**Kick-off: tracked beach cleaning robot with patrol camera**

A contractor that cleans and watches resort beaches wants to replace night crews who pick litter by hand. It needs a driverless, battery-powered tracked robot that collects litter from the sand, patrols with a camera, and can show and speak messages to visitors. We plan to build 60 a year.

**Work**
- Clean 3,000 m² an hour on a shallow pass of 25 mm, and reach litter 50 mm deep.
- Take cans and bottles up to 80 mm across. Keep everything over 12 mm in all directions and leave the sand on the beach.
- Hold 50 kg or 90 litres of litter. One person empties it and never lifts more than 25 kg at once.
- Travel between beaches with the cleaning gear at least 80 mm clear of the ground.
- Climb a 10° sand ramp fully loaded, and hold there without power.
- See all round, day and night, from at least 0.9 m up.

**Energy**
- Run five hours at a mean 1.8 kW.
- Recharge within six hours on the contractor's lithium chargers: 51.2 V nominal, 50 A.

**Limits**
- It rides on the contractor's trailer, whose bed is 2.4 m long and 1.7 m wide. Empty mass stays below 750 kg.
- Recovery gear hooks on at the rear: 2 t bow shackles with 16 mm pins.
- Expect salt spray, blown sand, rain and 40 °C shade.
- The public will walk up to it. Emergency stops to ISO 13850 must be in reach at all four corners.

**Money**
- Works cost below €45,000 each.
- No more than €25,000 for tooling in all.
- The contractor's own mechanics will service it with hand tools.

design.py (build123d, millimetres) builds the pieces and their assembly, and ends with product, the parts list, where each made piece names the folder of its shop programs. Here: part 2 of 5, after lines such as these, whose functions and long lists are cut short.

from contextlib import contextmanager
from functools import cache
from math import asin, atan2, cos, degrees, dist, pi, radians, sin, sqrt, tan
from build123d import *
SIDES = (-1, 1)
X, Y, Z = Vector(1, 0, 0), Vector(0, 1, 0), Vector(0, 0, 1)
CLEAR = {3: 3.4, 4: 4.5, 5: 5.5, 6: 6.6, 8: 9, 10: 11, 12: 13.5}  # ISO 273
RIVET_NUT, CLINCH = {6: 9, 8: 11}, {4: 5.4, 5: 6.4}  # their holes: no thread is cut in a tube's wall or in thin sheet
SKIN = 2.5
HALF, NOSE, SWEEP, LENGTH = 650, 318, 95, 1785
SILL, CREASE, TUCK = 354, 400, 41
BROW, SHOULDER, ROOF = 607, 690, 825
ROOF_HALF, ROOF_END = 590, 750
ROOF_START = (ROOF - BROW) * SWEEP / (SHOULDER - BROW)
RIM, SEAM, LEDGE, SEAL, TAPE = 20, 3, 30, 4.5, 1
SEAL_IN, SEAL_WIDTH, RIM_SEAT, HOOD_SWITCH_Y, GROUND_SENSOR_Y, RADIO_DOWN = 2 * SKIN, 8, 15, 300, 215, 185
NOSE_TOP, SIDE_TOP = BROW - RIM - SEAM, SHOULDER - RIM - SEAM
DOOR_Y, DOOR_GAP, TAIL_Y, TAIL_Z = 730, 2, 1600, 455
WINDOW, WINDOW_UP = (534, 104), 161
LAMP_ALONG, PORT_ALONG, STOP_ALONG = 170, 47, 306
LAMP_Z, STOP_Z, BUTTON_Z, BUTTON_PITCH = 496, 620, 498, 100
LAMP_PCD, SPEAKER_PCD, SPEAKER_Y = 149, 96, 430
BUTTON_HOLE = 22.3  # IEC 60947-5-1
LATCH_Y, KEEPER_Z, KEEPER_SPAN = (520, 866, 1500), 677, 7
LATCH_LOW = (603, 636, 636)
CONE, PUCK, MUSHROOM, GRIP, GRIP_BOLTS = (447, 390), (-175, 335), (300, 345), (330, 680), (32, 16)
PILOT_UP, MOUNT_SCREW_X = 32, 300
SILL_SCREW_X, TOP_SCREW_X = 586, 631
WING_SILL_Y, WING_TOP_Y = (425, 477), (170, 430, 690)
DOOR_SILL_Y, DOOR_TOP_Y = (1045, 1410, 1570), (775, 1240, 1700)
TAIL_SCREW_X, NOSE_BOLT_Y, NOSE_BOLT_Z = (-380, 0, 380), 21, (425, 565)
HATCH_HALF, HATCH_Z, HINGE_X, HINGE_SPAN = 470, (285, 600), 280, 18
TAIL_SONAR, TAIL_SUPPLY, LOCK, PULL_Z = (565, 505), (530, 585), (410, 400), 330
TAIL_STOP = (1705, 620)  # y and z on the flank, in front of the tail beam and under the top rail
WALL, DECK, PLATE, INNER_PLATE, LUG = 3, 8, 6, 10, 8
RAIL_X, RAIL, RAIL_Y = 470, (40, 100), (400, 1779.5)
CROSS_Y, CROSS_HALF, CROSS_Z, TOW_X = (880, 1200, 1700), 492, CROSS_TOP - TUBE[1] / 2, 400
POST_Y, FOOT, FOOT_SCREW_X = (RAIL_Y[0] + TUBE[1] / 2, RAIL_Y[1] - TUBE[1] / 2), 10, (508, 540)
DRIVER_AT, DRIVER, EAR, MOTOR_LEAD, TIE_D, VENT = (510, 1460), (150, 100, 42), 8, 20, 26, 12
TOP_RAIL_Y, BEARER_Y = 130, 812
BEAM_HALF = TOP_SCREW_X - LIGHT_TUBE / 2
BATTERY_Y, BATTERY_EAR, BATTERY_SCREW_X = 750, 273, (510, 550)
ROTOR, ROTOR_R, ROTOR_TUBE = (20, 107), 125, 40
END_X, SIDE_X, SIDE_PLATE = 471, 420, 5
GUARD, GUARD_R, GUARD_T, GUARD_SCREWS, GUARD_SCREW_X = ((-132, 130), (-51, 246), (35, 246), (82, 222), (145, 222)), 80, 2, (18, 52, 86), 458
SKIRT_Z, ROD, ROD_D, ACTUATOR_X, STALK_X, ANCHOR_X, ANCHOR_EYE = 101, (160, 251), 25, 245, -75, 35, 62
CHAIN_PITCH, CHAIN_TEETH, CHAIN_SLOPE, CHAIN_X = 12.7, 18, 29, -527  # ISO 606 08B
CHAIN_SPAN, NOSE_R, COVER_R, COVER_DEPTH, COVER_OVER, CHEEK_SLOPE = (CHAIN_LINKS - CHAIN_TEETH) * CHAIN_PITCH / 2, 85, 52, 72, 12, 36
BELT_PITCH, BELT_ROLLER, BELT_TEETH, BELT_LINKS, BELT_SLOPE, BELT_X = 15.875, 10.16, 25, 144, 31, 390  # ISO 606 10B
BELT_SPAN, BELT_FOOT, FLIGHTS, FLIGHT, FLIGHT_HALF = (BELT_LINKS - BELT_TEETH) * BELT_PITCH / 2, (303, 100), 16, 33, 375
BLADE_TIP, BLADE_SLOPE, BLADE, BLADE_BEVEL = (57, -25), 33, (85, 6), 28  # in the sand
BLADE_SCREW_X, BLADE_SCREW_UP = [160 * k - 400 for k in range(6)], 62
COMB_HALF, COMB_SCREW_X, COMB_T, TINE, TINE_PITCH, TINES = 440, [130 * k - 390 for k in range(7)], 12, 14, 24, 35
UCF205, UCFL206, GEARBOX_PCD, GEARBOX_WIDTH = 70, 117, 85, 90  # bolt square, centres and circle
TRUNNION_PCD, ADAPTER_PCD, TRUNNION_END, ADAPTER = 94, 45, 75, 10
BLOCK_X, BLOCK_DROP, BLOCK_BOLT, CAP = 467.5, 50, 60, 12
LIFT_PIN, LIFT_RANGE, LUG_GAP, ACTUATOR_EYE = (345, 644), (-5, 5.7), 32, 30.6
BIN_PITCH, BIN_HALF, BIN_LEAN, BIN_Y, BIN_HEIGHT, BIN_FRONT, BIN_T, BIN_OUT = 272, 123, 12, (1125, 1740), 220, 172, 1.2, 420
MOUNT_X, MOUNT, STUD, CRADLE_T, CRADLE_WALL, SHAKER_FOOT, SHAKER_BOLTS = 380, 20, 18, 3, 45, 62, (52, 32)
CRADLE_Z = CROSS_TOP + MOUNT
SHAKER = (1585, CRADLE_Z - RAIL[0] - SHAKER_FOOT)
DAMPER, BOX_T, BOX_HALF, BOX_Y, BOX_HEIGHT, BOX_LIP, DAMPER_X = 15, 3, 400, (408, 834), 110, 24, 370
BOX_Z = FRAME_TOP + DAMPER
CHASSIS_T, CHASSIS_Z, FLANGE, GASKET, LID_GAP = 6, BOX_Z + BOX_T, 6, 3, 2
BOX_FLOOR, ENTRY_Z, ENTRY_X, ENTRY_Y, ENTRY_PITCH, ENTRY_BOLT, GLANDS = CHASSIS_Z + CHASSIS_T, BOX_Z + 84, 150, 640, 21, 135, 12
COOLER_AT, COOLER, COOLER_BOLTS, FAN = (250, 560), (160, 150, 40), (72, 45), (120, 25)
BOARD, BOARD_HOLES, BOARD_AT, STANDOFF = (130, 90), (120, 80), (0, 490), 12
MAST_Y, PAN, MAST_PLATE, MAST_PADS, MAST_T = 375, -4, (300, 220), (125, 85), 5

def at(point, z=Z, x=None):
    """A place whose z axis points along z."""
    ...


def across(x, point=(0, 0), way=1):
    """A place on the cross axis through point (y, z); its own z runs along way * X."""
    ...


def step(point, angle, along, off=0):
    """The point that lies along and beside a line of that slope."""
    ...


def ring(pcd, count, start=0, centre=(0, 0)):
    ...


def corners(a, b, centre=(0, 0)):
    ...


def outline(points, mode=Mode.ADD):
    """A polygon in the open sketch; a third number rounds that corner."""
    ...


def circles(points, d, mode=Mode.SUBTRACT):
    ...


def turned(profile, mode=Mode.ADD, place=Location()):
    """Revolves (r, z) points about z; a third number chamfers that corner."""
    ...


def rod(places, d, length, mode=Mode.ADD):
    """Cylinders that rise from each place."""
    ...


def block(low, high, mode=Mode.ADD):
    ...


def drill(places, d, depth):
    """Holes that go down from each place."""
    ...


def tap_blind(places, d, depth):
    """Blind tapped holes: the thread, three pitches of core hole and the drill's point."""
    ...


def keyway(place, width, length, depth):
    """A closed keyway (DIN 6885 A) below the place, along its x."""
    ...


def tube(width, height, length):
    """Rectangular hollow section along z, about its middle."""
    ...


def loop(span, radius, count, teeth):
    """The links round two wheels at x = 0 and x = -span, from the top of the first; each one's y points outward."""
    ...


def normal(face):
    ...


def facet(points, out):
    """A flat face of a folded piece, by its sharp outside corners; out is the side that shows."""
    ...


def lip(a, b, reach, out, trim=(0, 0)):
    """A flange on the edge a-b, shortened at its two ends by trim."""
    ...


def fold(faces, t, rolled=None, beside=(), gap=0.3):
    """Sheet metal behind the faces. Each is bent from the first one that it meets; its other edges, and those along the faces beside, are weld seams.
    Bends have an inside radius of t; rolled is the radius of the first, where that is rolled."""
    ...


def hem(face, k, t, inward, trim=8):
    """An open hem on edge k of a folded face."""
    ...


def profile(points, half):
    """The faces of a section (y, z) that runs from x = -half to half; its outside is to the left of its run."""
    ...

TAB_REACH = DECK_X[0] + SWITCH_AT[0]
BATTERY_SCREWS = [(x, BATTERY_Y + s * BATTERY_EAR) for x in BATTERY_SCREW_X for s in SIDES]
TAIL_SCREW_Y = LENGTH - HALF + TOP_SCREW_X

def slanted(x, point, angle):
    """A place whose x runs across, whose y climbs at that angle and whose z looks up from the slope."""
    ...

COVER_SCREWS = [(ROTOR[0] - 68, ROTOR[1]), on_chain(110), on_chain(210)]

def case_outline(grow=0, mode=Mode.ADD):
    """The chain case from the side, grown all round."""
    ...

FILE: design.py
@cache
def make_blade():
    """Its edge lies along x and is bevelled from below."""
    width, t = BLADE
    with BuildPart() as blade:
        with BuildSketch(Plane.YZ):
            outline([(0, 0), (width, 0), (width, -t), (t / tan(radians(BLADE_BEVEL)), -t)])
        extrude(amount=END_X - 1, both=True)
        with Locations(*[(x, BLADE_SCREW_UP, 0) for x in BLADE_SCREW_X]):
            CounterSinkHole(CLEAR[6] / 2, 1.12 * 6, counter_sink_angle=90)
    return blade.part


@cache
def make_rotor_tube():
    with BuildPart() as piece:
        tube(ROTOR_TUBE, ROTOR_TUBE, 2 * COMB_HALF)
        drill([Rot(0, 0, 90 * k) * at((0, ROTOR_TUBE / 2, z), Y) for k in range(4) for z in COMB_SCREW_X], RIVET_NUT[6], WALL)
    return piece.part


@cache
def make_rotor_disc():
    """Keeps line and weed off the bearing."""
    with BuildPart() as disc:
        with BuildSketch():
            Circle(62)
            Circle(16.1, mode=Mode.SUBTRACT)
        extrude(amount=LUG)
    return disc.part


STUB_KEY = at((12.5, 0, -CHAIN_X + 7), X, Z), 8, 20, 4


@cache
def make_rotor_stub(driven):
    """z is measured from the rotor's middle."""
    seat = END_X + PLATE + 41
    end = [(14.99, seat, 0.5), (12.49, seat), (12.49, 19 - CHAIN_X, 1), (0, 19 - CHAIN_X)] if driven else [(14.99, seat, 1), (0, seat)]
    with BuildPart() as stub:
        turned([(0, COMB_HALF - 10), (16, COMB_HALF - 10, 1), (16, COMB_HALF + LUG), (19.5, COMB_HALF + LUG), (19.5, END_X - 6, 1), (14.99, END_X - 6), *end])
        if driven:
            keyway(*STUB_KEY)
    return stub.part


COMB_WIDTH = (TINES - 1) * TINE_PITCH + TINE


@cache
def make_comb():
    """Fingers of 70 Shore wear rubber that trail from a face of the rotor tube; they fold over a stone and spring back."""
    tip = int(sqrt(ROTOR_R ** 2 - (ROTOR_TUBE / 2 + COMB_T) ** 2))
    with BuildPart() as comb:
        with BuildSketch():
            outline([(-COMB_WIDTH / 2, -15), (COMB_WIDTH / 2, -15), (COMB_WIDTH / 2, tip), (-COMB_WIDTH / 2, tip)])
            with Locations((0, tip)):
                with GridLocations(TINE_PITCH, 1, TINES - 1, 1):
                    SlotOverall(2 * (tip - ROTOR_TUBE), TINE_PITCH - TINE, 90, mode=Mode.SUBTRACT)
            circles([(x, 0) for x in COMB_SCREW_X], CLEAR[6])
        extrude(amount=COMB_T)
    return comb.part


@cache
def make_comb_strip():
    with BuildPart() as strip:
        with BuildSketch():
            RectangleRounded(COMB_WIDTH, 25, 3)
            circles([(x, 0) for x in COMB_SCREW_X], CLEAR[6])
        extrude(amount=3)
    return strip.part


@cache
def make_flange_unit(square, race, depth):
    """Housing and outer ring of a UCF bearing unit."""
    with BuildPart() as unit:
        with BuildSketch():
            RectangleRounded(square + 25, square + 25, 12)
            circles(corners(square / 2, square / 2), 12)
        extrude(amount=14)
        turned([(0, 14), (square / 2, 14), (square / 2 - 3, depth), (0, depth)])
        rod([(0, 0, 0)], race + 0.1, depth, Mode.SUBTRACT)
    return unit.part


@cache
def make_oval_unit(centres, race, depth):
    """Housing and outer ring of a UCFL bearing unit; its two bolts lie along x."""
    with BuildPart() as unit:
        waist, ear = 40, 15.5
        flank = 90 - degrees(asin((waist - ear) / (centres / 2)))
        with BuildSketch():
            Circle(waist)
            circles(ring(centres, 2), 2 * ear, Mode.ADD)
            half = [step((0, 0), flank, waist), step((centres / 2, 0), flank, ear), step((centres / 2, 0), -flank, ear), step((0, 0), -flank, waist)]
            outline(half + [(-x, -y) for x, y in half])
            circles(ring(centres, 2), 12)
        extrude(amount=13)
        turned([(0, 13), (waist - 1, 13), (waist - 3, depth), (0, depth)])
        rod([(0, 0, 0)], race + 0.1, depth, Mode.SUBTRACT)
    return unit.part


def race_screw(outside, width):
    return at((outside / 2, 0, width - 5), X)


@cache
def make_insert_race(bore, outside, width):
    """The long inner ring of an insert bearing, with its set screw's hole."""
    with BuildPart() as race:
        turned([(bore / 2, 0, 0.5), (outside / 2, 0), (outside / 2, width, 0.5), (bore / 2, width, 0.5)])
        drill([race_screw(outside, width)], 6, outside / 2)
    return race.part


def pitch_radius(pitch, teeth):
    return pitch / (2 * sin(pi / teeth))


HUB_SCREW = at((-22, 0, 11), -X)


@cache
def make_chain_wheel(pitch, teeth, roller, width, keyed):
    """A stock sprocket, bored 25: keyed with a set screw, or drilled for a spring pin."""
    r = pitch_radius(pitch, teeth)
    with BuildPart() as wheel:
        with BuildSketch():
            Circle(r + 0.3 * pitch)
            with PolarLocations(r, teeth, 90):
                Circle(roller / 2 + 0.15, mode=Mode.SUBTRACT)
                outline([(0, -roller / 2 - 0.1), (0.4 * pitch, -0.47 * pitch), (0.4 * pitch, 0.47 * pitch), (0, roller / 2 + 0.1)], Mode.SUBTRACT)
        extrude(amount=width / 2, both=True)
        rod([(0, 0, 0)], 44, 19 if keyed else 26)
        rod([(0, 0, -width)], 25.02, 50, Mode.SUBTRACT)
        if keyed:
            block((0, -4, -width), (15.8, 4, 19), Mode.SUBTRACT)
            drill([HUB_SCREW], 6, 22)
        else:
            drill([at((22, 0, 16), X)], 6, 44)
    return wheel.part


def chain_links(span, pitch, teeth, roller, inside, offsets):
    """Link plates and rollers round two equal sprockets, in the planes at those offsets."""
    r, count = pitch_radius(pitch, teeth), round(2 * span / pitch) + teeth
    for z in offsets:
        with BuildSketch(*[Plane.XY.offset(z + s * (inside / 2 + 1.5)) for s in SIDES], mode=Mode.PRIVATE) as plates:
            with Locations((-span / 2, 0)):
                SlotCenterToCenter(span, 2 * r + 0.9 * pitch)
                SlotCenterToCenter(span, 2 * r - 0.9 * pitch, mode=Mode.SUBTRACT)
        extrude(plates.sketch, 1.5, both=True)
        rod([p * Pos(0, 0, z - inside / 2 - 1) for p in loop(span, r, count, teeth)], roller, inside + 2)


@cache
def make_chain():
    with BuildPart() as chain:
        chain_links(CHAIN_SPAN, CHAIN_PITCH, CHAIN_TEETH, 8.5, 7.8, [0])
    return chain.part


@cache
def make_sieve_belt():
    """Cross rods between two edge chains, with flights."""
    r = pitch_radius(BELT_PITCH, BELT_TEETH)
    with BuildPart() as belt:
        chain_links(BELT_SPAN, BELT_PITCH, BELT_TEETH, BELT_ROLLER, 9.7, [-BELT_X, BELT_X])
        rods = loop(BELT_SPAN, r, BELT_LINKS, BELT_TEETH)
        rod([p * Pos(0, 0, 7 - BELT_X) for p in rods], 6, 2 * BELT_X - 14)
        with Locations(*[p * Pos(0, FLIGHT / 2) for p in rods[3::BELT_LINKS // FLIGHTS]]):
            Box(3, FLIGHT, 2 * FLIGHT_HALF)
    return belt.part


HEAD_SHAFT = (-440, 560)
HEAD_KEY = at((12.5, 0, HEAD_SHAFT[1] - 25), X, Z), 8, 40, 4


@cache
def make_belt_shaft(head):
    """Bright bar, h9."""
    start, end = HEAD_SHAFT if head else (-463, 463)
    with BuildPart() as shaft:
        rod([(0, 0, start)], 25, end - start)
        drill([at((12.5, 0, s * (BELT_X - 16)), X) for s in SIDES], 6, 25)
        if head:
            keyway(*HEAD_KEY)
    return shaft.part


@cache
def make_trunnion():
    """Holds the head shaft's bearing; the pickup swings on its outside."""
    with BuildPart() as trunnion:
        turned([(25.99, -SIDE_PLATE, 0.8), (33, -SIDE_PLATE, 1), (33, 0), (56, 0, 1), (56, 12, 1), (39, 12), (39, 24.7, 0.5), (29.97, 24.7), (29.97, TRUNNION_END, 1), (15, TRUNNION_END, 0.5), (15, 20), (22, 20), (22, 10), (25.99, 10)])
        drill([(*p, 12) for p in ring(TRUNNION_PCD, 4, 45)], 8, 12)
        tap_blind([Pos(*p, TRUNNION_END) for p in ring(ADAPTER_PCD, 4)], 6, 12)
    return trunnion.part


@cache
def make_pivot_bush():
    with BuildPart() as bush:
        turned([(30.12, -17.5, 0.8), (39, -17.5, 0.5), (39, -12.5), (35.05, -12.5), (35.05, 12.5, 1), (30.12, 12.5, 0.8)])
    return bush.part


@cache
def make_pivot_block():
    with BuildPart() as piece:
        with BuildSketch():
            half = [(BLOCK_BOLT + 15, -BLOCK_DROP), (BLOCK_BOLT + 15, 20 - BLOCK_DROP, 3), (51, 20 - BLOCK_DROP), (51, 51, 50)]
            outline(half + [(-p[0], *p[1:]) for p in half[::-1]])
            Circle(35, mode=Mode.SUBTRACT)
        extrude(amount=12.5, both=True)
        drill([at((s * BLOCK_BOLT, 20 - BLOCK_DROP, 0), Y) for s in SIDES], CLEAR[10], 20)
    return piece.part


@cache
def make_motor_adapter():
    with BuildPart() as adapter:
        with BuildSketch():
            Circle(55)
            Circle(13.5, mode=Mode.SUBTRACT)
            circles(ring(ADAPTER_PCD, 4), CLEAR[6])
            circles(ring(GEARBOX_PCD, 4, 45), 8)
        extrude(amount=ADAPTER)
    return adapter.part


GEARBOX_THREADS = [Pos(*p) for p in ring(GEARBOX_PCD, 4)]


@cache
def make_angle_motor(length, tapped):
    """Right-angle gearmotor; its mounting face is z = 0 and its motor lies along x. Its holes go through, or are tapped in a round flange."""
    with BuildPart() as case:
        with BuildSketch():
            outline([(-52, -52, 50), (65, -52, 6), (65, 52, 6), (-52, 52, 50)])
        extrude(amount=-GEARBOX_WIDTH - 2)
        if tapped:
            rod([(0, 0, -8)], 125, 8)
            drill(GEARBOX_THREADS, 8, 14)
        else:
            drill(ring(GEARBOX_PCD, 4, 45), CLEAR[8], GEARBOX_WIDTH + 2)
        turned([(0, 65), (44, 65), (44, length - 30, 3), (36, length - 30), (36, length, 4), (0, length)], place=at((0, 0, -46), X))
        rod([at((length, 0, -46), X)], 20, 18)
        drill([(0, 0, 0)], 62, 8)
        drill([(0, 0, 0)], 42.1, 80)
    return case.part


MOTOR_KEY = at((12.5, 0, -CHAIN_X + 7 - END_X), X, Z), 8, 20, 4


@cache
def make_motor_shaft():
    with BuildPart() as shaft:
        turned([(0, -79.9), (21, -79.9), (21, -8), (15, -8), (15, -CHAIN_X - END_X - 9), (12.5, -CHAIN_X - END_X - 9), (12.5, 19 - CHAIN_X - END_X, 1), (0, 19 - CHAIN_X - END_X)])
        keyway(*MOTOR_KEY)
    return shaft.part


CASE_GAP = 2  # the spacers hold the case's edge this far off the end plate, in its foam gasket


@cache
def make_nose_band():
    """Runs round the rotor's bearing, from one leg of the cover band to the other."""
    mouth = degrees(asin(COVER_R / (NOSE_R - GUARD_T)))
    with BuildPart() as band:
        with BuildSketch(Plane.XZ.rotated((0, 0, CHAIN_SLOPE + mouth))):
            with Locations((NOSE_R - GUARD_T, 0)):
                Rectangle(GUARD_T, COVER_DEPTH - CASE_GAP, align=Align.MIN)
        revolve(axis=Axis.Z, revolution_arc=360 - 2 * mouth)
    return band.part


@cache
def make_nose_cheek():
    """A wear plate on the side of the chain case, where the sand rubs it."""
    with BuildPart() as cheek:
        with BuildSketch():
            circles([ROTOR], 2 * NOSE_R, Mode.ADD)
            outline([step(ROTOR, CHEEK_SLOPE, 0, -NOSE_R), (*step(ROTOR, CHEEK_SLOPE, 300, -NOSE_R), 10), (*step(ROTOR, CHEEK_SLOPE, 300, -COVER_R), 10), step(ROTOR, CHEEK_SLOPE, 0, -COVER_R)])
            circles(COVER_SCREWS[:1], 14)
        extrude(amount=GUARD_T)
    return cheek.part


@cache
def make_cover_band():
    """About the gearmotor's shaft."""
    with BuildPart() as band:
        with BuildSketch():
            with Locations(((COVER_OVER - CHAIN_SPAN) / 2, 0)):
                SlotCenterToCenter(CHAIN_SPAN + COVER_OVER, 2 * COVER_R)
                SlotCenterToCenter(CHAIN_SPAN + COVER_OVER, 2 * (COVER_R - GUARD_T), mode=Mode.SUBTRACT)
            with Locations((-CHAIN_SPAN, 0)):
                Rectangle(2 * 60, 2 * 60, mode=Mode.SUBTRACT)
        extrude(amount=COVER_DEPTH - CASE_GAP)
    return band.part


@cache
def make_cover_plate():
    with BuildPart() as plate:
        with BuildSketch():
            case_outline()
            circles(COVER_SCREWS, CLEAR[6])
        extrude(amount=GUARD_T)
    return plate.part


@cache
def make_case_gasket():
    """Closed-cell foam, which the chain case's edge squeezes by a third."""
    with BuildPart() as gasket:
        with BuildSketch():
            case_outline(4)
            case_outline(-5, Mode.SUBTRACT)
        extrude(amount=GASKET)
    return gasket.part


@cache
def make_cover_spacer():
    with BuildPart() as spacer:
        turned([(4, 0), (6, 0), (6, COVER_DEPTH), (4, COVER_DEPTH)])
    return spacer.part


@cache
def make_lift_rod():
    with BuildPart() as piece:
        rod([(0, 0, -END_X)], ROD_D, 2 * END_X + PLATE)
    return piece.part


BOSS_SCREW = at((22.5, 0, 11), X)


@cache
def make_rod_boss():
    with BuildPart() as boss:
        turned([(ROD_D / 2 + 0.15, 0, 0.5), (22.5, 0, 0.5), (22.5, 20, 1), (ROD_D / 2 + 0.15, 20, 1)])
        drill([BOSS_SCREW], 8, 22.5)
    return boss.part


@cache
def make_depth_sensor():
    """A sealed tilt sensor on a stalk, with a slit clamp for the rod; it is zeroed at each lift to the upper end switch."""
    with BuildPart() as sensor:
        turned([(ROD_D / 2, -9), (21, -9, 1), (21, 9, 1), (ROD_D / 2, 9)])
        block((-0.8, 0, -9), (0.8, -22, 9), Mode.SUBTRACT)
        rod([at((-10, -17, 0), X)], 6, 20)
        rod([at((0, 18, 0), Y)], 14, 80)
        block((-14, 98, -16), (14, 138, 16))
    return sensor.part


@cache
def make_lead_anchor():
    """A rubber cone that grips the rod; its eye takes the pull off the sensor's lead."""
    with BuildPart() as anchor:
        turned([(0, -25), (20, -25, 2), (20, 25, 2), (0, 25)])
        turned([(0, 5), (27, 5), (27, 12), (8, ANCHOR_EYE + 8, 3), (0, ANCHOR_EYE + 8)], place=at((0, 0, 0), Y))
        rod([(0, 0, -30)], ROD_D, 60, Mode.SUBTRACT)
        block((-0.8, 0, -30), (0.8, -22, 30), Mode.SUBTRACT)
        rod([(0, ANCHOR_EYE, -30)], 6, 60, Mode.SUBTRACT)
    return anchor.part


@cache
def make_actuator():
    """Hangs from its eye at the origin, along -z; x is the pin's axis."""
    with BuildPart() as case:
        with BuildSketch(Plane.YZ):
            outline([(-16, -32), (16, -32), (16, 16, 15), (-16, 16, 15)])
            Circle(6.05, mode=Mode.SUBTRACT)
        extrude(amount=ACTUATOR_EYE / 2, both=True)
        with BuildSketch(Plane.XY.offset(-32)):
            with Locations((0, -30)):
                SlotCenterToCenter(60, 60, 90)
        extrude(amount=-45)
        rod([(0, 0, -290)], 46, 215)
        rod([(0, -60, -195)], 58, 120)
        rod([at((0, -85, -55), -Y)], 14, 16)
        rod([(0, 0, -290)], 22.1, 250, Mode.SUBTRACT)
    return case.part


@cache
def make_actuator_rod():
    with BuildPart() as piece:
        rod([(0, 0, 10)], 22, 270)
        rod([at((-12, 0, 0), X)], 42, 24)
        rod([at((-12, 0, 0), X)], ROD_D + 0.1, 24, Mode.SUBTRACT)
    return piece.part


# ---------------------------------------------------------------- bin and shaker

MOUNTS = [(s * MOUNT_X, y) for s in SIDES for y in CROSS_Y[1:]]
SHAKER_FEET = corners(*SHAKER_BOLTS, (0, SHAKER[0]))
LANES, BIN_MID, CRADLE_HALF = (-BIN_PITCH, 0, BIN_PITCH), sum(BIN_Y) / 2, BIN_PITCH + BIN_HALF + 3 + CRADLE_T
THRESHOLD, THRESHOLD_Y, THRESHOLD_BEVEL, THRESHOLD_LAND = 48, BIN_Y[1] - 2 * CRADLE_T, 30, 2.5
THRESHOLD_HOLES = [(236 * k - 354, THRESHOLD - 13) for k in range(4)]
RUNNER, RUNNER_WIDTH, RUNNER_Y, RUNNER_SCREW, DIVIDER = 8, 20, (BIN_Y[0] + 10, THRESHOLD_Y - THRESHOLD), 250, 20
RUNNERS, DIVIDERS = ([(x, sum(RUNNER_Y) / 2) for x in row] for row in ([lane + s * 90 for lane in LANES for s in SIDES], [s * BIN_PITCH / 2 for s in SIDES]))
RUNNER_HOLES, DIVIDER_HOLES = (-RUNNER_SCREW, 0, RUNNER_SCREW), (-RUNNER_SCREW, 100)
RUNNER_SCREWS = [(x, y + k) for x, y in RUNNERS for k in RUNNER_HOLES] + [(x, THRESHOLD_Y - y) for x, y in THRESHOLD_HOLES]
DIVIDER_SCREWS = [(x, y + k) for x, y in DIVIDERS for k in DIVIDER_HOLES]
BIN_Z = CRADLE_Z + CRADLE_T + RUNNER
HANDLE_X, HANDLE_Z, CARRY_D, CARRY_UP = 60, BIN_Z + 140, 20, 180
BIN_PIN = at((0, BIN_Y[0] - CRADLE_T, BIN_Z + 17), -Y)
BIN_LATCH, LEVER, LEVER_OFF, LATCH_FOOT = at((0, BIN_Y[1], BIN_Z + 26), Y, -X), 52, 7, 70
BIN_KEEPER_SCREWS, BIN_LATCH_SCREWS = ([BIN_LATCH * Pos(s * KEEPER_SPAN, y) for s in SIDES] for y in (0, -LATCH_FOOT))


def tray(half, ends, floor, height):
    """Floor and four walls: front, back, left, right."""
    low = [Vector(x, y, floor) for x, y in ((-half, ends[0]), (half, ends[0]), (half, ends[1]), (-half, ends[1]))]
    return [facet(low, -Z)] + [lip(low[a], low[b], Z * height, out) for a, b, out in ((0, 1, -Y), (2, 3, Y), (3, 0, -X), (1, 2, X))]


def in_lanes(spots):
    return [Pos(lane, 0) * spot for lane in LANES for spot in spots]


@cache
def make_cradle():
    """Open below, so that sand falls through; its side walls flare to lead the bins in, its front wall stops them, and its skirt carries the latches."""
    front, back, flare = BIN_Y[0] - CRADLE_T, BIN_Y[1] - CRADLE_T, (15, 45)
    faces = tray(CRADLE_HALF, (front, back), CRADLE_Z, CRADLE_WALL)[:2] + [lip((-CRADLE_HALF, back, CRADLE_Z), (CRADLE_HALF, back, CRADLE_Z), Z * -CRADLE_WALL, -Y, (20, 20))]
    for s in SIDES:
        knee = Vector(s * CRADLE_HALF, back - flare[1], CRADLE_Z)
        faces += [lip((knee.X, front, CRADLE_Z), knee, Z * CRADLE_WALL, X * s), lip(knee, knee + Z * CRADLE_WALL, Vector(s * flare[0], flare[1]), X * s, (12, 0))]
    with BuildPart() as cradle:
        fold(faces, CRADLE_T)
        with BuildSketch(Plane.XY.offset(CRADLE_Z)):
            for near, far in ((front + 35, SHAKER[0] - RAIL[1] / 2 - 12), (SHAKER[0] + RAIL[1] / 2 + 12, RUNNER_Y[1] - 4)):
                with Locations(*[(lane, (near + far) / 2) for lane in LANES]):
                    RectangleRounded(140, far - near, 15)
            circles(MOUNTS, CLEAR[6], Mode.ADD)
            circles(RUNNER_SCREWS + DIVIDER_SCREWS, CLEAR[5], Mode.ADD)
            circles(SHAKER_FEET, 15, Mode.ADD)
        extrude(amount=CRADLE_T, mode=Mode.SUBTRACT)
        drill(in_lanes([BIN_PIN]), 12.3, CRADLE_T)
        drill(in_lanes(BIN_LATCH_SCREWS), CLEAR[4], CRADLE_T)
    return cradle.part


@cache
def make_shaker_tube():
    """Along z; y is up. It spreads the shaker's force over the cradle's width; the screws go in through the top wall."""
    with BuildPart() as piece:
        tube(*RAIL[::-1], 2 * CRADLE_HALF - 22)
        drill([at((y, RAIL[0] / 2, x), Y) for x, y in corners(*SHAKER_BOLTS)], 15, WALL)
        drill([at((y, -RAIL[0] / 2, x), -Y) for x, y in corners(*SHAKER_BOLTS)], CLEAR[8], WALL)
    return piece.part


@cache
def make_bin_pin():
    """Holds the bin's front down; its taper finds the slot."""
    with BuildPart() as pin:
        turned([(0, -24), (3, -24), (6, -14), (6, 0), (9, 0), (9, 4, 0.5), (0, 4)])
    return pin.part


def sink_m5(spots):
    with Locations(*spots):
        CounterSinkHole(CLEAR[5] / 2, 1.12 * 5 + 0.5, counter_sink_angle=90)


@cache
def make_runner():
    with BuildPart() as runner:
        with BuildSketch():
            RectangleRounded(RUNNER_WIDTH, RUNNER_Y[1] - RUNNER_Y[0] - 2, 2)
        extrude(amount=RUNNER)
        sink_m5([(0, y, RUNNER) for y in RUNNER_HOLES])
    return runner.part


@cache
def make_divider():
    """Lies between two bins; its point leads them in."""
    half, end = RUNNER_WIDTH / 2, (RUNNER_Y[1] - RUNNER_Y[0]) / 2 - 1
    with BuildPart() as divider:
        with BuildSketch():
            outline([(-half, -end), (half, -end), (half, end - 45), (1, end), (-1, end), (-half, end - 45)])
        extrude(amount=DIVIDER)
        sink_m5([(0, y, DIVIDER) for y in DIVIDER_HOLES])
    return divider.part


@cache
def make_threshold():
    """Its bevel lifts a bin onto the runners, and its square back catches the bin's stops on the way out."""
    with BuildPart() as threshold:
        with BuildSketch(Plane.YZ):
            outline([(0, 0), (THRESHOLD, 0), (THRESHOLD, RUNNER), ((RUNNER - THRESHOLD_LAND) / tan(radians(THRESHOLD_BEVEL)), RUNNER), (0, THRESHOLD_LAND)])
        extrude(amount=MOUNT_X - 8, both=True)
        sink_m5([(*p, RUNNER) for p in THRESHOLD_HOLES])
    return threshold.part


def bin_side(s, y, up):
    """A point on a bin's leaning side."""
    return Vector(s * (BIN_HALF + BIN_LEAN * up / BIN_HEIGHT), y, BIN_Z + up)


@cache
def make_bin():
    """One of three baskets of 33.5 litres, 22 kg when full. It is low in front, under the belt's flights, and its four rims are hemmed."""
    front, back = BIN_Y
    floor = facet([bin_side(s, y, 0) for s, y in ((-1, front), (1, front), (1, back), (-1, back))], -Z)
    ends = [facet([bin_side(s, y, up) for s, up in ((-1, 0), (1, 0), (1, high), (-1, high))], way) for y, high, way in ((front, BIN_FRONT, -Y), (back, BIN_HEIGHT, Y))]
    sides = {s: facet([bin_side(s, *p) for p in ((front, 0), (back, 0), (back, BIN_HEIGHT), (front + 110, BIN_HEIGHT), (front, BIN_FRONT))], X * s) for s in SIDES}
    with BuildPart() as piece:
        fold([floor, *ends, *sides.values()], BIN_T)
        for wall in [*ends, *sides.values()]:
            for k in range(len(wall)):
                if wall[k].Z == wall[(k + 1) % len(wall)].Z > BIN_Z:
                    hem(wall, k, BIN_T, inward=wall not in ends)
        with BuildSketch(Plane.XY.offset(BIN_Z)):
            with Locations((0, BIN_MID)):
                with GridLocations(20, 145, 8, 4):
                    SlotOverall(125, 8, 90)
        extrude(amount=BIN_T, mode=Mode.SUBTRACT)
        with BuildSketch(Plane(BIN_PIN * Pos(0, 0, -CRADLE_T))):
            SlotOverall(18, 12.8)
        extrude(amount=-BIN_T, mode=Mode.SUBTRACT)
        drill([at(bin_side(s, BIN_MID, CARRY_UP), normal(wall)) for s, wall in sides.items()], CARRY_D + 0.4, BIN_T)
        drill([at((s * HANDLE_X, back, HANDLE_Z), Y) for s in SIDES], CLEAR[6], BIN_T)
        drill(BIN_KEEPER_SCREWS, CLEAR[4], BIN_T)
    return piece.part


@cache
def make_carrying_bar():
    """Crosses a bin above its centre of mass, and ties its sides."""
    half = round(bin_side(1, 0, CARRY_UP).X)
    with BuildPart() as bar:
        turned([(CARRY_D / 2 - 1.5, -half), (CARRY_D / 2, -half), (CARRY_D / 2, half), (CARRY_D / 2 - 1.5, half)])
    return bar.part


@cache
def make_bin_stop():
    """A wedge under a bin: it rides in over the threshold, and comes out only when the bin is lifted."""
    with BuildPart() as stop:
        with BuildSketch():
            outline([(0, 0), (0, 2 - RUNNER), (-15, 2 - RUNNER), (-40, -0.5), (-40, 0)])
        extrude(amount=CRADLE_T / 2, both=True)
    return stop.part


LEVER_PIN = at((0, -LEVER, LEVER_OFF), X)


@cache
def make_bin_latch():
    """The foot of an adjustable draw latch, below its keeper at the origin."""
    with BuildPart() as foot:
        block((-13, -LATCH_FOOT - 6, 0), (13, 8 - LEVER, 1.5))
        for s in SIDES:
            block((s * 10.1, -LEVER - 9, 0), (s * 13, 5 - LEVER, LEVER_OFF + 9))
        block((-13, -LEVER - 9, LEVER_OFF + 6), (13, -LEVER - 1.5, LEVER_OFF + 9))
        rod([LEVER_PIN * Pos(0, 0, -13)], 4, 26)
        drill([(s * KEEPER_SPAN, -LATCH_FOOT, 1.5) for s in SIDES], CLEAR[4], 1.5)
    return foot.part


@cache
def make_bin_lever():
    with BuildPart() as lever:
        with BuildSketch(Plane.XY.offset(LEVER_OFF - 1.5)):
            outline([(-10, -LEVER), (10, -LEVER), (10, 22, 5), (-10, 22, 5)])
            outline([(-6, -14), (6, -14), (6, 3.2), (-6, 3.2)], Mode.SUBTRACT)
        extrude(amount=3)
        block((-10, -22, 0), (10, -16, LEVER_OFF))
        rod([LEVER_PIN * Pos(0, 0, -10)], 10, 20)
        rod([LEVER_PIN * Pos(0, 0, -10)], 4.05, 20, Mode.SUBTRACT)
    return lever.part


HANDLE_HOLES = [at((s * HANDLE_X, 0, 0), -Z) for s in SIDES]


@cache
def make_handle():
    with BuildPart() as handle:
        with BuildSketch(Plane.XZ):
            outline([(-HANDLE_X - 7, 0), (-HANDLE_X - 7, 34, 16), (HANDLE_X + 7, 34, 16), (HANDLE_X + 7, 0), (HANDLE_X - 7, 0), (HANDLE_X - 7, 26, 6), (7 - HANDLE_X, 26, 6), (7 - HANDLE_X, 0)])
        extrude(amount=8, both=True)
        drill(HANDLE_HOLES, 6, 12)
    return handle.part


SHAKER_HOLES = [Pos(*p, SHAKER_FOOT) for p in corners(*SHAKER_BOLTS)]


@cache
def make_shaker():
    """A vibration motor that hangs by its foot; its shaft lies along x."""
    with BuildPart() as case:
        turned([(8.05, -75), (42, -75), (42, -68), (52, -68, 2), (52, 68, 2), (42, 68), (42, 75), (8.05, 75)], place=across(0))
        block((-65, -48, 40), (65, 48, SHAKER_FOOT))
        rod([at((0, -45, 0), -Y)], 18, 16)
        drill(SHAKER_HOLES, 8, 16)
    return case.part


@cache
def make_shaker_cap():
    with BuildPart() as cap:
        turned([(42, 68), (45, 68), (45, 118, 4), (0, 118), (0, 115), (42, 115, 2)])
    return cap.part


@cache
def make_shaker_weights():
    with BuildPart() as weights:
        rod([(0, 0, -110)], 16, 220)
        with BuildSketch(*[Plane.XY.offset(s * 92.1) for s in SIDES]):
            Circle(40)
            Rectangle(80, 40, align=(Align.CENTER, Align.MIN), mode=Mode.SUBTRACT)
            Circle(14)
        extrude(amount=17, both=True)
    return weights.part


# ---------------------------------------------------------------- shell: the panels are drawn where they stand

CORNER = Vector(HALF - NOSE, SWEEP, 0).normalized()
CORNER_OUT = Vector(CORNER.Y, -CORNER.X, 0)
BROW_SLOPE = degrees(atan2(SHOULDER - BROW, SWEEP))
CHEEK_OUT = Vector(ROOF - SHOULDER, 0, HALF - ROOF_HALF).normalized()


def handed(s, v):
    v = Vector(v)
    return Vector(s * v.X, v.Y, v.Z)


def on_corner(s, along, z):
    return at(handed(s, Vector(NOSE, 0, z) + CORNER * along), handed(s, CORNER_OUT))


def on_flank(s, y, z):
    return at((s * HALF, y, z), X * s, Y * s)


def on_cheek(s):
    return at((s * (HALF + ROOF_HALF) / 2, SPEAKER_Y, (SHOULDER + ROOF) / 2), handed(s, CHEEK_OUT), Y * s)


def on_tail(x, z, s=1):
    return at((s * x, LENGTH, z), Y, -X)


def tucked(point, a, b):
    """The lower edge of the shell, under the corner between two outward directions."""
    return Vector(*point, SILL) - (a + b) * (TUCK / (1 + a.dot(b)))


ON_BROW = slanted(0, step((0, BROW), BROW_SLOPE, WINDOW_UP), BROW_SLOPE)
BUTTONS = [at(((k - 1.5) * BUTTON_PITCH, 0, BUTTON_Z), -Y) for k in range(4)]
NOSE_BOLTS = [at((s * (NOSE - SKIN), NOSE_BOLT_Y, z), X * -s) for s in SIDES for z in NOSE_BOLT_Z]
LAMP_HOLES = [Pos(*p) for p in ring(LAMP_PCD, 3, 90)]
SPEAKER_HOLES = [Pos(*p) for p in ring(SPEAKER_PCD, 3, 90)]
DISPLAY_BOSSES, BOSS = corners(WINDOW[0] / 2 + 30, 35), 14
HINGE_Z, HINGE_OFF, HINGE_SCREW, HATCH_OPEN = HATCH_Z[1] + 3, 7, 24, 110
PILOT = BUTTONS[2] * Pos(0, PILOT_UP)
MOUNT_SCREWS = [at((s * MOUNT_SCREW_X, 0, BUTTON_Z), -Y) for s in SIDES]
TAIL_SLOPE = degrees(atan2(SHOULDER - ROOF, LENGTH - ROOF_END))
RADIO = slanted(0, step((ROOF_END, ROOF), TAIL_SLOPE, RADIO_DOWN, -SKIN - BOSS), TAIL_SLOPE + 180)

HOOD_PIN_Y, TAB_X = (WING_TOP_Y[1], DOOR_TOP_Y[2]), BEAM_HALF - TAB_REACH
NOSE_FOOT, WING_FOOT = tucked((NOSE, 0), -Y, CORNER_OUT), tucked((HALF, SWEEP), CORNER_OUT, X)
NOSE_CHIN = facet([(-NOSE, 0, CREASE), (NOSE, 0, CREASE), NOSE_FOOT, handed(-1, NOSE_FOOT)], -Y)
WING_CHIN = facet([(NOSE, 0, CREASE), (HALF, SWEEP, CREASE), WING_FOOT, NOSE_FOOT], CORNER_OUT)


def latch_screws(s, k):
    return [on_flank(s, LATCH_Y[k] + d * KEEPER_SPAN, LATCH_LOW[k] + 6) for d in SIDES]


def keeper_screws(s, k):
    return [on_flank(s, LATCH_Y[k] + d * KEEPER_SPAN, KEEPER_Z) for d in SIDES]


def hinge_screws(way):
    return [on_tail(s * HINGE_X + d * HINGE_SPAN, HINGE_Z + way * HINGE_SCREW) for s in SIDES for d in SIDES]


def ledge_holes(sill, top):
    drill([(SILL_SCREW_X, y, SILL + SKIN) for y in sill] + [(TOP_SCREW_X, y, SIDE_TOP) for y in top], CLEAR[6], SKIN)


@cache
def make_nose_panel():
    face = [Vector(s * NOSE, 0, z) for s, z in ((-1, CREASE), (1, CREASE), (1, NOSE_TOP), (-1, NOSE_TOP))]
    with BuildPart() as panel:
        fold([facet(face, -Y), NOSE_CHIN, lip(face[2], face[3], Y * LEDGE, Z, (9, 9)), lip(face[1], face[2], Y * 34, X, (9, 9)), lip(face[3], face[0], Y * 34, -X, (9, 9))], SKIN, beside=[WING_CHIN, facet([handed(-1, p) for p in WING_CHIN], -Y)])
        drill(BUTTONS, BUTTON_HOLE, SKIN)
        drill([PILOT], 8.2, SKIN)
        drill(MOUNT_SCREWS, CLEAR[4], SKIN)
        rod([p * Pos(0, 0, -SKIN) for p in NOSE_BOLTS], CLEAR[6], SKIN, Mode.SUBTRACT)
    return panel.part


CORNER_TOP = Vector(NOSE, 0, NOSE_TOP), Vector(HALF, SWEEP, SIDE_TOP)
CORNER_UP = (CORNER_TOP[1] - CORNER_TOP[0]).cross(-CORNER_OUT).normalized()


@cache
def make_wing(s):
    """The headlight's facet and the front of the flank."""
    end = DOOR_Y - DOOR_GAP / 2
    with BuildPart() as wing:
        fold([facet([(HALF, SWEEP, CREASE), (HALF, end, CREASE), (HALF, end, SIDE_TOP), CORNER_TOP[1]], X),
              facet([(NOSE, 0, CREASE), (HALF, SWEEP, CREASE), *CORNER_TOP[::-1]], CORNER_OUT),
              facet([(HALF, SWEEP, CREASE), (HALF, end, CREASE), (HALF - TUCK, end, SILL), WING_FOOT], X), WING_CHIN,
              lip((HALF - TUCK, RAIL_Y[0], SILL), (HALF - TUCK, end, SILL), X * -36, -Z),
              lip(CORNER_TOP[1], (HALF, end, SIDE_TOP), X * -LEDGE, Z, (12, 0)),
              lip(*CORNER_TOP, CORNER_OUT * -LEDGE, Z, (22, 32)),
              lip((NOSE, 0, CREASE), CORNER_TOP[0], Y * 34, -X, (9, 9))], SKIN, beside=[NOSE_CHIN])
        drill([on_corner(1, LAMP_ALONG, LAMP_Z)], 134, SKIN)
        drill([on_corner(1, LAMP_ALONG, LAMP_Z) * p for p in LAMP_HOLES], CLEAR[4], SKIN)
        drill([on_corner(1, PORT_ALONG, LAMP_Z)], 50.4, SKIN)
        drill([on_corner(1, STOP_ALONG, STOP_Z)], BUTTON_HOLE, SKIN)
        drill([p * Pos(0, 0, -SKIN) for p in NOSE_BOLTS[2:]], CLEAR[6], SKIN)
        drill(latch_screws(1, 0), CLINCH[4], SKIN)
        ledge_holes(WING_SILL_Y, WING_TOP_Y)
        if s < 0:
            mirror(about=Plane.YZ, mode=Mode.REPLACE)
    return wing.part


@cache
def make_flank(s):
    """The battery bay's panel, which turns the corner to the tail."""
    start, inner = DOOR_Y + DOOR_GAP / 2, HATCH_HALF + 3
    mitre = [(HALF, LENGTH, SIDE_TOP), (HALF - LEDGE, LENGTH - LEDGE, SIDE_TOP)]
    with BuildPart() as flank:
        fold([facet([(HALF, start, CREASE), (HALF, TAIL_Y, CREASE), (HALF, LENGTH, TAIL_Z), (HALF, LENGTH, SIDE_TOP), (HALF, start, SIDE_TOP)], X),
              facet([(HALF, LENGTH, TAIL_Z), (inner, LENGTH, TAIL_Z), (inner, LENGTH, SIDE_TOP), (HALF, LENGTH, SIDE_TOP)], Y),
              lip((HALF, start, CREASE), (HALF, TAIL_Y, CREASE), Vector(-TUCK, 0, SILL - CREASE), X, (0, 10)),
              lip((HALF - TUCK, start, SILL), (HALF - TUCK, TAIL_Y, SILL), X * -36, -Z, (0, 10)),
              facet([(HALF, start, SIDE_TOP), *mitre, (HALF - LEDGE, start, SIDE_TOP)], Z),
              facet([(inner, LENGTH, SIDE_TOP), *mitre, (inner, LENGTH - LEDGE, SIDE_TOP)], Z)], SKIN)
        drill([on_tail(*TAIL_SONAR), on_tail(*TAIL_SUPPLY)], 50.4, SKIN)
        drill([on_flank(1, *TAIL_STOP)], BUTTON_HOLE, SKIN)
        drill(latch_screws(1, 1) + latch_screws(1, 2), CLINCH[4], SKIN)
        ledge_holes(DOOR_SILL_Y, DOOR_TOP_Y)
        if s < 0:
            mirror(about=Plane.YZ, mode=Mode.REPLACE)
    return flank.part


@cache
def make_tail_panel():
    with BuildPart() as panel:
        fold(profile([(LENGTH - LEDGE, SIDE_TOP), (LENGTH, SIDE_TOP), (LENGTH, HINGE_Z + 3)], HATCH_HALF + 1), SKIN)
        drill([(x, TAIL_SCREW_Y, SIDE_TOP) for x in TAIL_SCREW_X], CLEAR[6], SKIN)
        drill(hinge_screws(1), CLINCH[5], SKIN)
    return panel.part


@cache
def make_hatch():
    face = [Vector(s * HATCH_HALF, LENGTH, HATCH_Z[k]) for s, k in ((-1, 0), (1, 0), (1, 1), (-1, 1))]
    with BuildPart() as hatch:
        fold([facet(face, Y), lip(face[0], face[1], Y * -22, -Z, (30, 30))], SKIN)
        drill(hinge_screws(-1), CLINCH[5], SKIN)
        drill([on_tail(*LOCK)], 19.3, SKIN)
        drill([on_tail(s * HANDLE_X, PULL_Z) for s in SIDES], CLEAR[6], SKIN)
    return hatch.part


def hood_faces(s):
    """A cheek of the hood and its rim."""
    front, back = Vector(s * HALF, SWEEP, SHOULDER), Vector(s * HALF, LENGTH, SHOULDER)
    return [facet([front, back, (s * ROOF_HALF, ROOF_END, ROOF), (s * ROOF_HALF, ROOF_START, ROOF)], X * s), lip(front, back, Z * -RIM, X * s)]


def top_faces():
    """Roof, brow, tail slope and their rims."""
    def whole(points):
        return facet(points + [handed(-1, p) for p in points[::-1]], Z)
    nose, corner, tail = Vector(NOSE, 0, BROW), Vector(HALF, SWEEP, SHOULDER), Vector(HALF, LENGTH, SHOULDER)
    front, back = (ROOF_HALF, ROOF_START, ROOF), (ROOF_HALF, ROOF_END, ROOF)
    return [whole([front, back]), whole([nose, corner, front]), whole([back, tail]), lip(nose, handed(-1, nose), Z * -RIM, -Y), lip(tail, handed(-1, tail), Z * -RIM, Y),
            *[lip(handed(s, nose), handed(s, corner), Z * -RIM, -Y) for s in SIDES]]


MAST_DAMPERS = corners(*MAST_PADS, (0, MAST_Y))
CONES, GRIPS = ([(s * x, y) for s in SIDES] for x, y in (CONE, GRIP))
GRIP_SCREWS = [Pos(*p, ROOF) for grip in GRIPS for p in corners(*GRIP_BOLTS, grip)]


@cache
def make_hood():
    with BuildPart() as hood:
        fold(top_faces(), SKIN, beside=hood_faces(1) + hood_faces(-1), gap=0)
        with BuildSketch(Plane(ON_BROW)):
            RectangleRounded(*WINDOW, 3)
        extrude(amount=-SKIN, mode=Mode.SUBTRACT)
        drill([(*p, ROOF) for p in MAST_DAMPERS], CLEAR[6], SKIN)
        drill(GRIP_SCREWS, CLEAR[5], SKIN)
        drill([(*p, ROOF) for p in [*CONES, PUCK, MUSHROOM, (0, MAST_Y)]], 16.4, SKIN)
    return hood.part


@cache
def make_cheek(s):
    with BuildPart() as cheek:
        fold(hood_faces(1), SKIN, beside=top_faces(), gap=0)
        block((HALF - SKIN, LENGTH - 15, SHOULDER - SKIN), (HALF, LENGTH, SHOULDER), Mode.SUBTRACT)
        drill([on_cheek(1)], 80, SKIN)
        drill([on_cheek(1) * p for p in SPEAKER_HOLES], CLINCH[4], SKIN)
        drill([p for k in range(3) for p in keeper_screws(1, k)], CLINCH[4], SKIN)
        if s < 0:
            mirror(about=Plane.YZ, mode=Mode.REPLACE)
    return cheek.part


@cache
def make_roof_bow():
    with BuildPart() as bow:
        fold(profile([(-22, -20), (-22, 0), (22, 0), (22, -20)], ROOF_HALF - 45), SKIN)
        drill([(s * MAST_PADS[0], 0, 0) for s in SIDES], CLEAR[6], SKIN)
    return bow.part


@cache
def make_boss():
    with BuildPart() as boss:
        turned([(2, 0), (9, 0, 0.5), (9, BOSS, 0.5), (2, BOSS)])
    return boss.part


@cache
def make_window():
    with BuildPart() as window:
        with BuildSketch():
            RectangleRounded(WINDOW[0] + 24, WINDOW[1] + 24, 6)
        extrude(amount=-3)
    return window.part


@cache
def make_window_tape():
    """Foam that sticks on both sides, and lets the window grow in the sun."""
    with BuildPart() as tape:
        with BuildSketch():
            RectangleRounded(WINDOW[0] + 24, WINDOW[1] + 24, 6)
            RectangleRounded(WINDOW[0] + 2, WINDOW[1] + 2, 4, mode=Mode.SUBTRACT)
        extrude(amount=-TAPE)
    return tape.part


SEAM_LENGTHS = {"side": LENGTH - SWEEP - 20, "corner": round((CORNER_TOP[1] - CORNER_TOP[0]).length) - 20, "nose": 2 * NOSE - 4, "tail": 2 * (HALF - SEAL_IN - SEAL_WIDTH)}


@cache
def make_seal(edge):
    """Closed-cell foam on the flat of a ledge, which the hood's seat squeezes by a third."""
    with BuildPart() as seal:
        with BuildSketch():
            with Locations((0, SEAL_IN + SEAL_WIDTH / 2)):
                Rectangle(SEAM_LENGTHS[edge], SEAL_WIDTH)
        extrude(amount=SEAL)
    return seal.part


@cache
def make_seat(edge):
    """A flange inside the hood's rim, which lies flat on the seal."""
    length = SEAM_LENGTHS[edge] - {"nose": 2, "corner": 12, "tail": 2 * (LEDGE - SEAL_IN - SEAL_WIDTH) + 1}[edge]
    with BuildPart() as seat:
        with BuildSketch():
            with Locations((0, (SKIN + RIM_SEAT) / 2)):
                Rectangle(length, RIM_SEAT - SKIN)
        extrude(amount=SKIN)
    return seat.part


@cache
def make_side_seat():
    """Stands on the hood pins' collars; its other holes clear the ledge's screws, and its tongue works the hood switch."""
    front, back, inner, tongue = SWEEP + 10, LENGTH - SKIN - 1, HALF - LEDGE, 15
    with BuildPart() as seat:
        with BuildSketch():
            outline([(HALF - SKIN, front), (HALF - SKIN, back), (inner, back), (inner, HOOD_SWITCH_Y + tongue), (TAB_X - tongue, HOOD_SWITCH_Y + tongue, 6),
                     (TAB_X - tongue, HOOD_SWITCH_Y - tongue, 6), (inner, HOOD_SWITCH_Y - tongue), (inner, front + 10)])
            circles([(TOP_SCREW_X, y) for y in WING_TOP_Y + DOOR_TOP_Y], 8)
        extrude(amount=SKIN / 2, both=True)
    return seat.part


@cache
def make_hood_pin():
    """Screws a ledge down; its taper finds the hood's seat, and its collar stops it."""
    with BuildPart() as pin:
        turned([(0, -16), (3, -16, 0.5), (3, SEAM + 4), (1, SEAM + 14), (0, SEAM + 14)])
        with BuildSketch():
            RegularPolygon(6, 6, major_radius=False, rotation=30)
        extrude(amount=SEAM)
    return pin.part


@cache
def make_hood_handle():
    with BuildPart() as handle:
        with BuildSketch():
            RectangleRounded(120, 80, 10)
            circles(corners(*GRIP_BOLTS), CLEAR[5])
        extrude(amount=2)
        with BuildSketch(Plane.XY.offset(2)):
            RectangleRounded(114, 72, 16)
            RectangleRounded(98, 56, 8, mode=Mode.SUBTRACT)
        extrude(amount=8)
        fillet(handle.edges().group_by(Axis.Z)[-1], 3)
    return handle.part


# ---------------------------------------------------------------- fittings of the shell; z = 0 is the panel's outside

@cache
def make_display():
    with BuildPart() as display:
        block((-WINDOW[0] / 2 + 6, -WINDOW[1] / 2 + 4, BOSS - 5), (WINDOW[0] / 2 - 6, WINDOW[1] / 2 - 4, -20))
        with BuildSketch():
            RectangleRounded(WINDOW[0] + 80, 90, 6)
            circles(DISPLAY_BOSSES, CLEAR[4])
        extrude(amount=-2)
    return display.part


LAMP_THREADS = [p * Rot(180, 0, 0) for p in LAMP_HOLES]


@cache
def make_lamp_case():
    with BuildPart() as case:
        turned([(0, -70), (35, -70), (66, -35), (66, 0), (80, 0), (80, 10, 3), (62, 10), (62, 3), (49, 3), (49, -8), (0, -8)])
        drill(LAMP_THREADS, 4, 9)
    return case.part


@cache
def make_lamp_guide(start, arc):
    """An arc of the light ring, which is part white and part amber."""
    with BuildPart() as guide:
        with BuildSketch(Plane.XZ.rotated((0, 0, start))):
            outline([(49, 3), (62, 3), (62, 10, 3), (49, 10, 3)])
        revolve(axis=Axis.Z, revolution_arc=arc)
    return guide.part


@cache
def make_lamp_reflector():
    with BuildPart() as reflector:
        turned([(0, -8), (49, -8), (49, 7), (45, 7), (30, -3), (0, -3)])
    return reflector.part


@cache
def make_lamp_lens():
    with BuildPart() as lens:
        with Locations((0, 0, -23)):
            Sphere(36)
        split(bisect_by=Plane.XY.offset(-3))
    return lens.part


def fitting(head, thread, length):
    """A head (r, z) on a threaded barrel."""
    turned([(0, -length), (thread / 2, -length, 0.5), (thread / 2, 0), *head])


@cache
def make_sonar():
    with BuildPart() as sonar:
        fitting([(33, 0), (33, 6, 2), (24, 6), (23, 4), (0, 4)], 50, 32)
    return sonar.part


@cache
def make_button():
    with BuildPart() as button:
        fitting([(14.5, 0), (14.5, 3, 1.2), (10, 3), (10, 2), (9.5, 2), (9.5, 5, 1), (0, 5)], 22, 40)
    return button.part


@cache
def make_stop_body():
    with BuildPart() as body:
        fitting([(30, 0), (30, 2, 0.5), (15, 2), (15, 14, 1), (0, 14)], 22, 55)
    return body.part


@cache
def make_stop_head():
    with BuildPart() as head:
        turned([(0, 14), (11, 14), (11, 20), (20, 21, 0.8), (20, 30, 2), (12, 33), (0, 34)])
    return head.part


@cache
def make_isolator():
    with BuildPart() as isolator:
        fitting([(33, 0), (33, 8, 2), (0, 8)], 50, 50)
        block((-26, -6, 8), (26, 6, 28))
    return isolator.part


@cache
def make_charge_socket():
    with BuildPart() as socket:
        fitting([(33, 0), (33, 4, 1), (27, 4), (27, 22, 2), (0, 22)], 50, 50)
    return socket.part


@cache
def make_barrel_sensor():
    with BuildPart() as switch:
        fitting([(12, 0), (12, 4), (9, 4), (9, 7, 0.5), (0, 7)], 18, 50)
    return switch.part


@cache
def make_hood_plug():
    """A panel socket with its bayonet plug."""
    with BuildPart() as plug:
        fitting([(13, 0), (13, 3), (11, 3), (11, 8), (14, 8), (14, 22, 1), (10, 22), (8, 42), (0, 42)], 18, 22)
    return plug.part


@cache
def make_pilot_lamp():
    with BuildPart() as lamp:
        fitting([(5, 0), (5, 1.5, 0.5), (2.5, 1.5), (2.5, 3, 1), (0, 3)], 8, 25)
    return lamp.part


@cache
def make_tie_mount():
    """A saddle for a cable tie."""
    with BuildPart() as mount:
        block((-6, -6, 0), (6, 18, 2))
        block((-6, 7, 2), (6, 18, 7))
        block((-6, 10, 2), (6, 15, 4.5), Mode.SUBTRACT)
        drill([(0, 0, 2)], CLEAR[4], 2)
    return mount.part


@cache
def make_speaker():
    with BuildPart() as speaker:
        turned([(0, -32), (26, -32), (26, -20), (39, -6), (39, 0), (54, 0), (54, 3, 1), (42, 3), (38, 8), (30, 8), (29, 5), (22, 5), (21, 9), (10, 9), (9, 6), (0, 6)])
        drill([p * Pos(0, 0, 3) for p in SPEAKER_HOLES], CLEAR[4], 3)
    return speaker.part


@cache
def make_cone_antenna():
    with BuildPart() as antenna:
        fitting([(46, 0), (46, 12, 2), (9, 82), (5, 92), (0, 93)], 16, 16)
    return antenna.part


@cache
def make_mushroom_antenna():
    with BuildPart() as antenna:
        fitting([(20, 0), (20, 9), (42, 14), (50, 22), (50, 27), (40, 36), (20, 41), (0, 42)], 16, 16)
    return antenna.part


@cache
def make_puck_antenna():
    with BuildPart() as antenna:
        fitting([(22, 0), (22, 15, 4), (0, 15)], 16, 16)
    return antenna.part


@cache
def make_grommet(bore, hole, t):
    r = hole / 2
    with BuildPart() as grommet:
        turned([(bore / 2, -t - 2), (r + 1.1, -t - 2, 1), (r + 1.1, -t), (r, -t), (r, 0), (r + 2.8, 0), (r + 2.8, 2, 1), (bore / 2, 2)])
    return grommet.part


@cache
def make_keeper():
    with BuildPart() as keeper:
        with BuildSketch():
            RectangleRounded(26, 12, 2)
            circles([(s * KEEPER_SPAN, 0) for s in SIDES], CLEAR[4])
        extrude(amount=1.5)
        block((-2.5, -4, 0), (2.5, 3, 10))
    return keeper.part


@cache
def make_latch(low):
    """An over-centre draw latch; its loop lies over the keeper at the origin."""
    foot, top = low - KEEPER_Z, SIDE_TOP - KEEPER_Z - 6
    with BuildPart() as latch:
        with BuildSketch():
            outline([(-13, foot, 2), (13, foot, 2), (13, top), (-13, top)])
            circles([(s * KEEPER_SPAN, foot + 6) for s in SIDES], CLEAR[4])
        extrude(amount=1.5)
        block((-10, foot + 12, 0), (10, top, 11))
        with BuildSketch(Plane.XY.offset(5.5)):
            outline([(-13, top - 6), (13, top - 6), (13, 6, 4), (-13, 6, 4)])
            outline([(-10, top), (10, top), (10, 3), (-10, 3)], Mode.SUBTRACT)
        extrude(amount=3)
    return latch.part


@cache
def make_hinge_leaf(way):
    """A torque hinge about x. The upper leaf has the pin and the stop."""
    face = 3 - HINGE_OFF
    with BuildPart() as leaf:
        block((-25, way * 6.5, -HINGE_OFF), (25, way * (HINGE_SCREW + 9), face))
        if way > 0:
            rod([at((-25, 0, 0), X)], 6, 50)
            rod([at((-10, 0, 0), X)], 12, 20)
            with BuildSketch(Plane.YZ):
                outline([step((0, 0), -HATCH_OPEN, -v, face) for v in (8, 16)] + [(10, 10), (14, face), (0, face)])
            extrude(amount=10, both=True)
        else:
            for s in SIDES:
                rod([at((s * 10.1, 0, 0), X * s)], 12, 14.9)
                block((s * 10.1, 0, -HINGE_OFF), (s * 25, -7, face))
            rod([at((-25, 0, 0), X)], 6, 50, Mode.SUBTRACT)
        drill([(s * HINGE_SPAN, way * HINGE_SCREW, face) for s in SIDES], CLEAR[5], 3)
    return leaf.part


@cache
def make_lock_barrel():
    with BuildPart() as barrel:
        fitting([(14, 0), (14, 4, 1), (0, 4)], 19, 19)
        drill([(0, 0, 4)], 10.05, 23)
    return barrel.part


LOCK_SCREW = at((0, 0, -22.05), -Z)


@cache
def make_lock_knob():
    with BuildPart() as knob:
        turned([(0, -19.05), (5, -19.05), (5, 4.05), (9, 4.05), (9, 10, 1), (0, 10)])
        block((-18, -3, 9), (18, 3, 24))
        block((-3.5, -3.5, -22.05), (3.5, 3.5, -19.05))
        drill([LOCK_SCREW], 5, 10)
    return knob.part


@cache
def make_lock_tongue():
    with BuildPart() as tongue:
        with BuildSketch():
            with Locations((-14, 0)):
                SlotCenterToCenter(28, 14)
            Rectangle(7.1, 7.1, mode=Mode.SUBTRACT)
        extrude(amount=3)
    return tongue.part


@cache
def make_bumper():
    with BuildPart() as bumper:
        turned([(0, 0), (5, 0), (5, -3, 0.5), (0, -3)])
    return bumper.part


# ---------------------------------------------------------------- batteries and control box

BATTERY_X, BATTERY_TOP = (455, 615), 626
DEVICES = {  # width, depth, height
    "Computer": (170, 120, 50), "Radio unit": (130, 90, 35), "Pickup driver": (150, 90, 45), "Lift driver": (100, 70, 30), "Safety relay": (100, 45, 50), "Converter": (150, 75, 40),
    "Minus bar": (140, 30, 35), "Fuse block": (90, 110, 45), "Contactor": (66, 66, 46), "Precharge relay": (60, 45, 35), "Terminal block": (130, 45, 35), "Track driver": DRIVER}
DEVICE_PLACES = {  # in the box
    "Computer": [(-250, 490)], "Pickup driver": [(-255, 625)], "Lift driver": [(-85, 620)], "Safety relay": [(60, 610)], "Converter": [(250, 560)],
    "Minus bar": [(60, 680)], "Fuse block": [(-100, 750)], "Contactor": [(15, 770), (115, 770)], "Precharge relay": [(230, 770)], "Terminal block": [(250, 680)]}
COOLERS = [(s * COOLER_AT[0], COOLER_AT[1]) for s in SIDES]
COOLER_SCREWS = [p for middle in COOLERS for p in corners(*COOLER_BOLTS, middle)]
BOX_MID, BOX_TOP = sum(BOX_Y) / 2, BOX_Z + BOX_HEIGHT
BOX_DAMPERS = [(s * DAMPER_X, y) for s in SIDES for y in (POST_Y[0], BEARER_Y)]
ENTRIES = {("front", s): at((s * ENTRY_X, BOX_Y[0], ENTRY_Z), -Y, X * s) for s in SIDES} | {("side", s): at((s * BOX_HALF, ENTRY_Y, ENTRY_Z), X * s) for s in SIDES}
BREATHER = at((BOX_HALF, BOX_Y[0] + 45, BOX_Z + BOX_HEIGHT / 2), X)
LID_SCREWS = [(x, BOX_MID + s * ((BOX_Y[1] - BOX_Y[0]) / 2 + 14)) for x in range(-350, 351, 140) for s in SIDES] + [(s * (BOX_HALF + 14), BOX_MID + y) for y in (-150, 0, 150) for s in SIDES]
STANDOFFS = corners(BOARD_HOLES[0] / 2, BOARD_HOLES[1] / 2, BOARD_AT)


def ears(name, middle=(0, 0)):
    return [(middle[0] + s * (DEVICES[name][0] / 2 + EAR), middle[1]) for s in SIDES]


DEVICE_SCREWS = [p for name, spots in DEVICE_PLACES.items() for spot in spots for p in ears(name, spot)]


@cache
def make_battery():
    """About its middle, on the deck; x runs outward."""
    half, mid, top = (BATTERY_X[1] - BATTERY_X[0]) / 2, sum(BATTERY_X) / 2, BATTERY_TOP - SILL
    with BuildPart() as battery:
        with BuildSketch():
            outline([(-half, -BATTERY_EAR - 12, 4), (32, -BATTERY_EAR - 12, 4), (32, BATTERY_EAR + 12, 4), (-half, BATTERY_EAR + 12, 4)])
            circles([(x - mid, y - BATTERY_Y) for x, y in BATTERY_SCREWS], CLEAR[8])
        extrude(amount=4)
        block((-half, 16 - BATTERY_EAR, 0), (32, BATTERY_EAR - 16, 20))
        with BuildSketch(Plane.XY.offset(20)):
            RectangleRounded(2 * half, 2 * BATTERY_EAR - 30, 8)
        extrude(amount=top - 20)
        rod([(0, s * y, top) for s in SIDES for y in (125, 165)], 24, 8)
    return battery.part


@cache
def make_box():  # the welds that shut its four corners aren't drawn
    with BuildPart() as box:
        fold(tray(BOX_HALF, BOX_Y, BOX_Z, BOX_HEIGHT - FLANGE), BOX_T)
        drill([(*p, CHASSIS_Z) for p in BOX_DAMPERS], CLEAR[6], BOX_T)
        drill([(*p, CHASSIS_Z) for p in COOLER_SCREWS], CLEAR[4], BOX_T)
        drill([BREATHER], 16.4, BOX_T)
        for entry in ENTRIES.values():
            with BuildSketch(Plane(entry)):
                RectangleRounded(GLANDS * ENTRY_PITCH - 4, 16, 4)
                circles([(s * ENTRY_BOLT, 0) for s in SIDES], CLINCH[4], Mode.ADD)
            extrude(amount=-BOX_T, mode=Mode.SUBTRACT)
    return box.part


@cache
def make_chassis():
    """Carries the units, and leads their heat through the box's floor to the coolers, whose screws draw the three together."""
    with BuildPart() as chassis:
        with BuildSketch():
            with Locations((0, BOX_MID)):
                RectangleRounded(2 * BOX_HALF - 16, BOX_Y[1] - BOX_Y[0] - 16, 6)
            circles(BOX_DAMPERS, CLEAR[6])
            circles(DEVICE_SCREWS + COOLER_SCREWS, 4)
            circles(STANDOFFS, 4.2)
        extrude(amount=CHASSIS_T)
    return chassis.part


def lid_outline(hole, opening):
    with Locations((0, BOX_MID)):
        RectangleRounded(2 * (BOX_HALF + BOX_LIP), BOX_Y[1] - BOX_Y[0] + 2 * BOX_LIP, 20)
        if opening:
            RectangleRounded(2 * (BOX_HALF - BOX_T), BOX_Y[1] - BOX_Y[0] - 2 * BOX_T, 3, mode=Mode.SUBTRACT)
    circles(LID_SCREWS, hole)
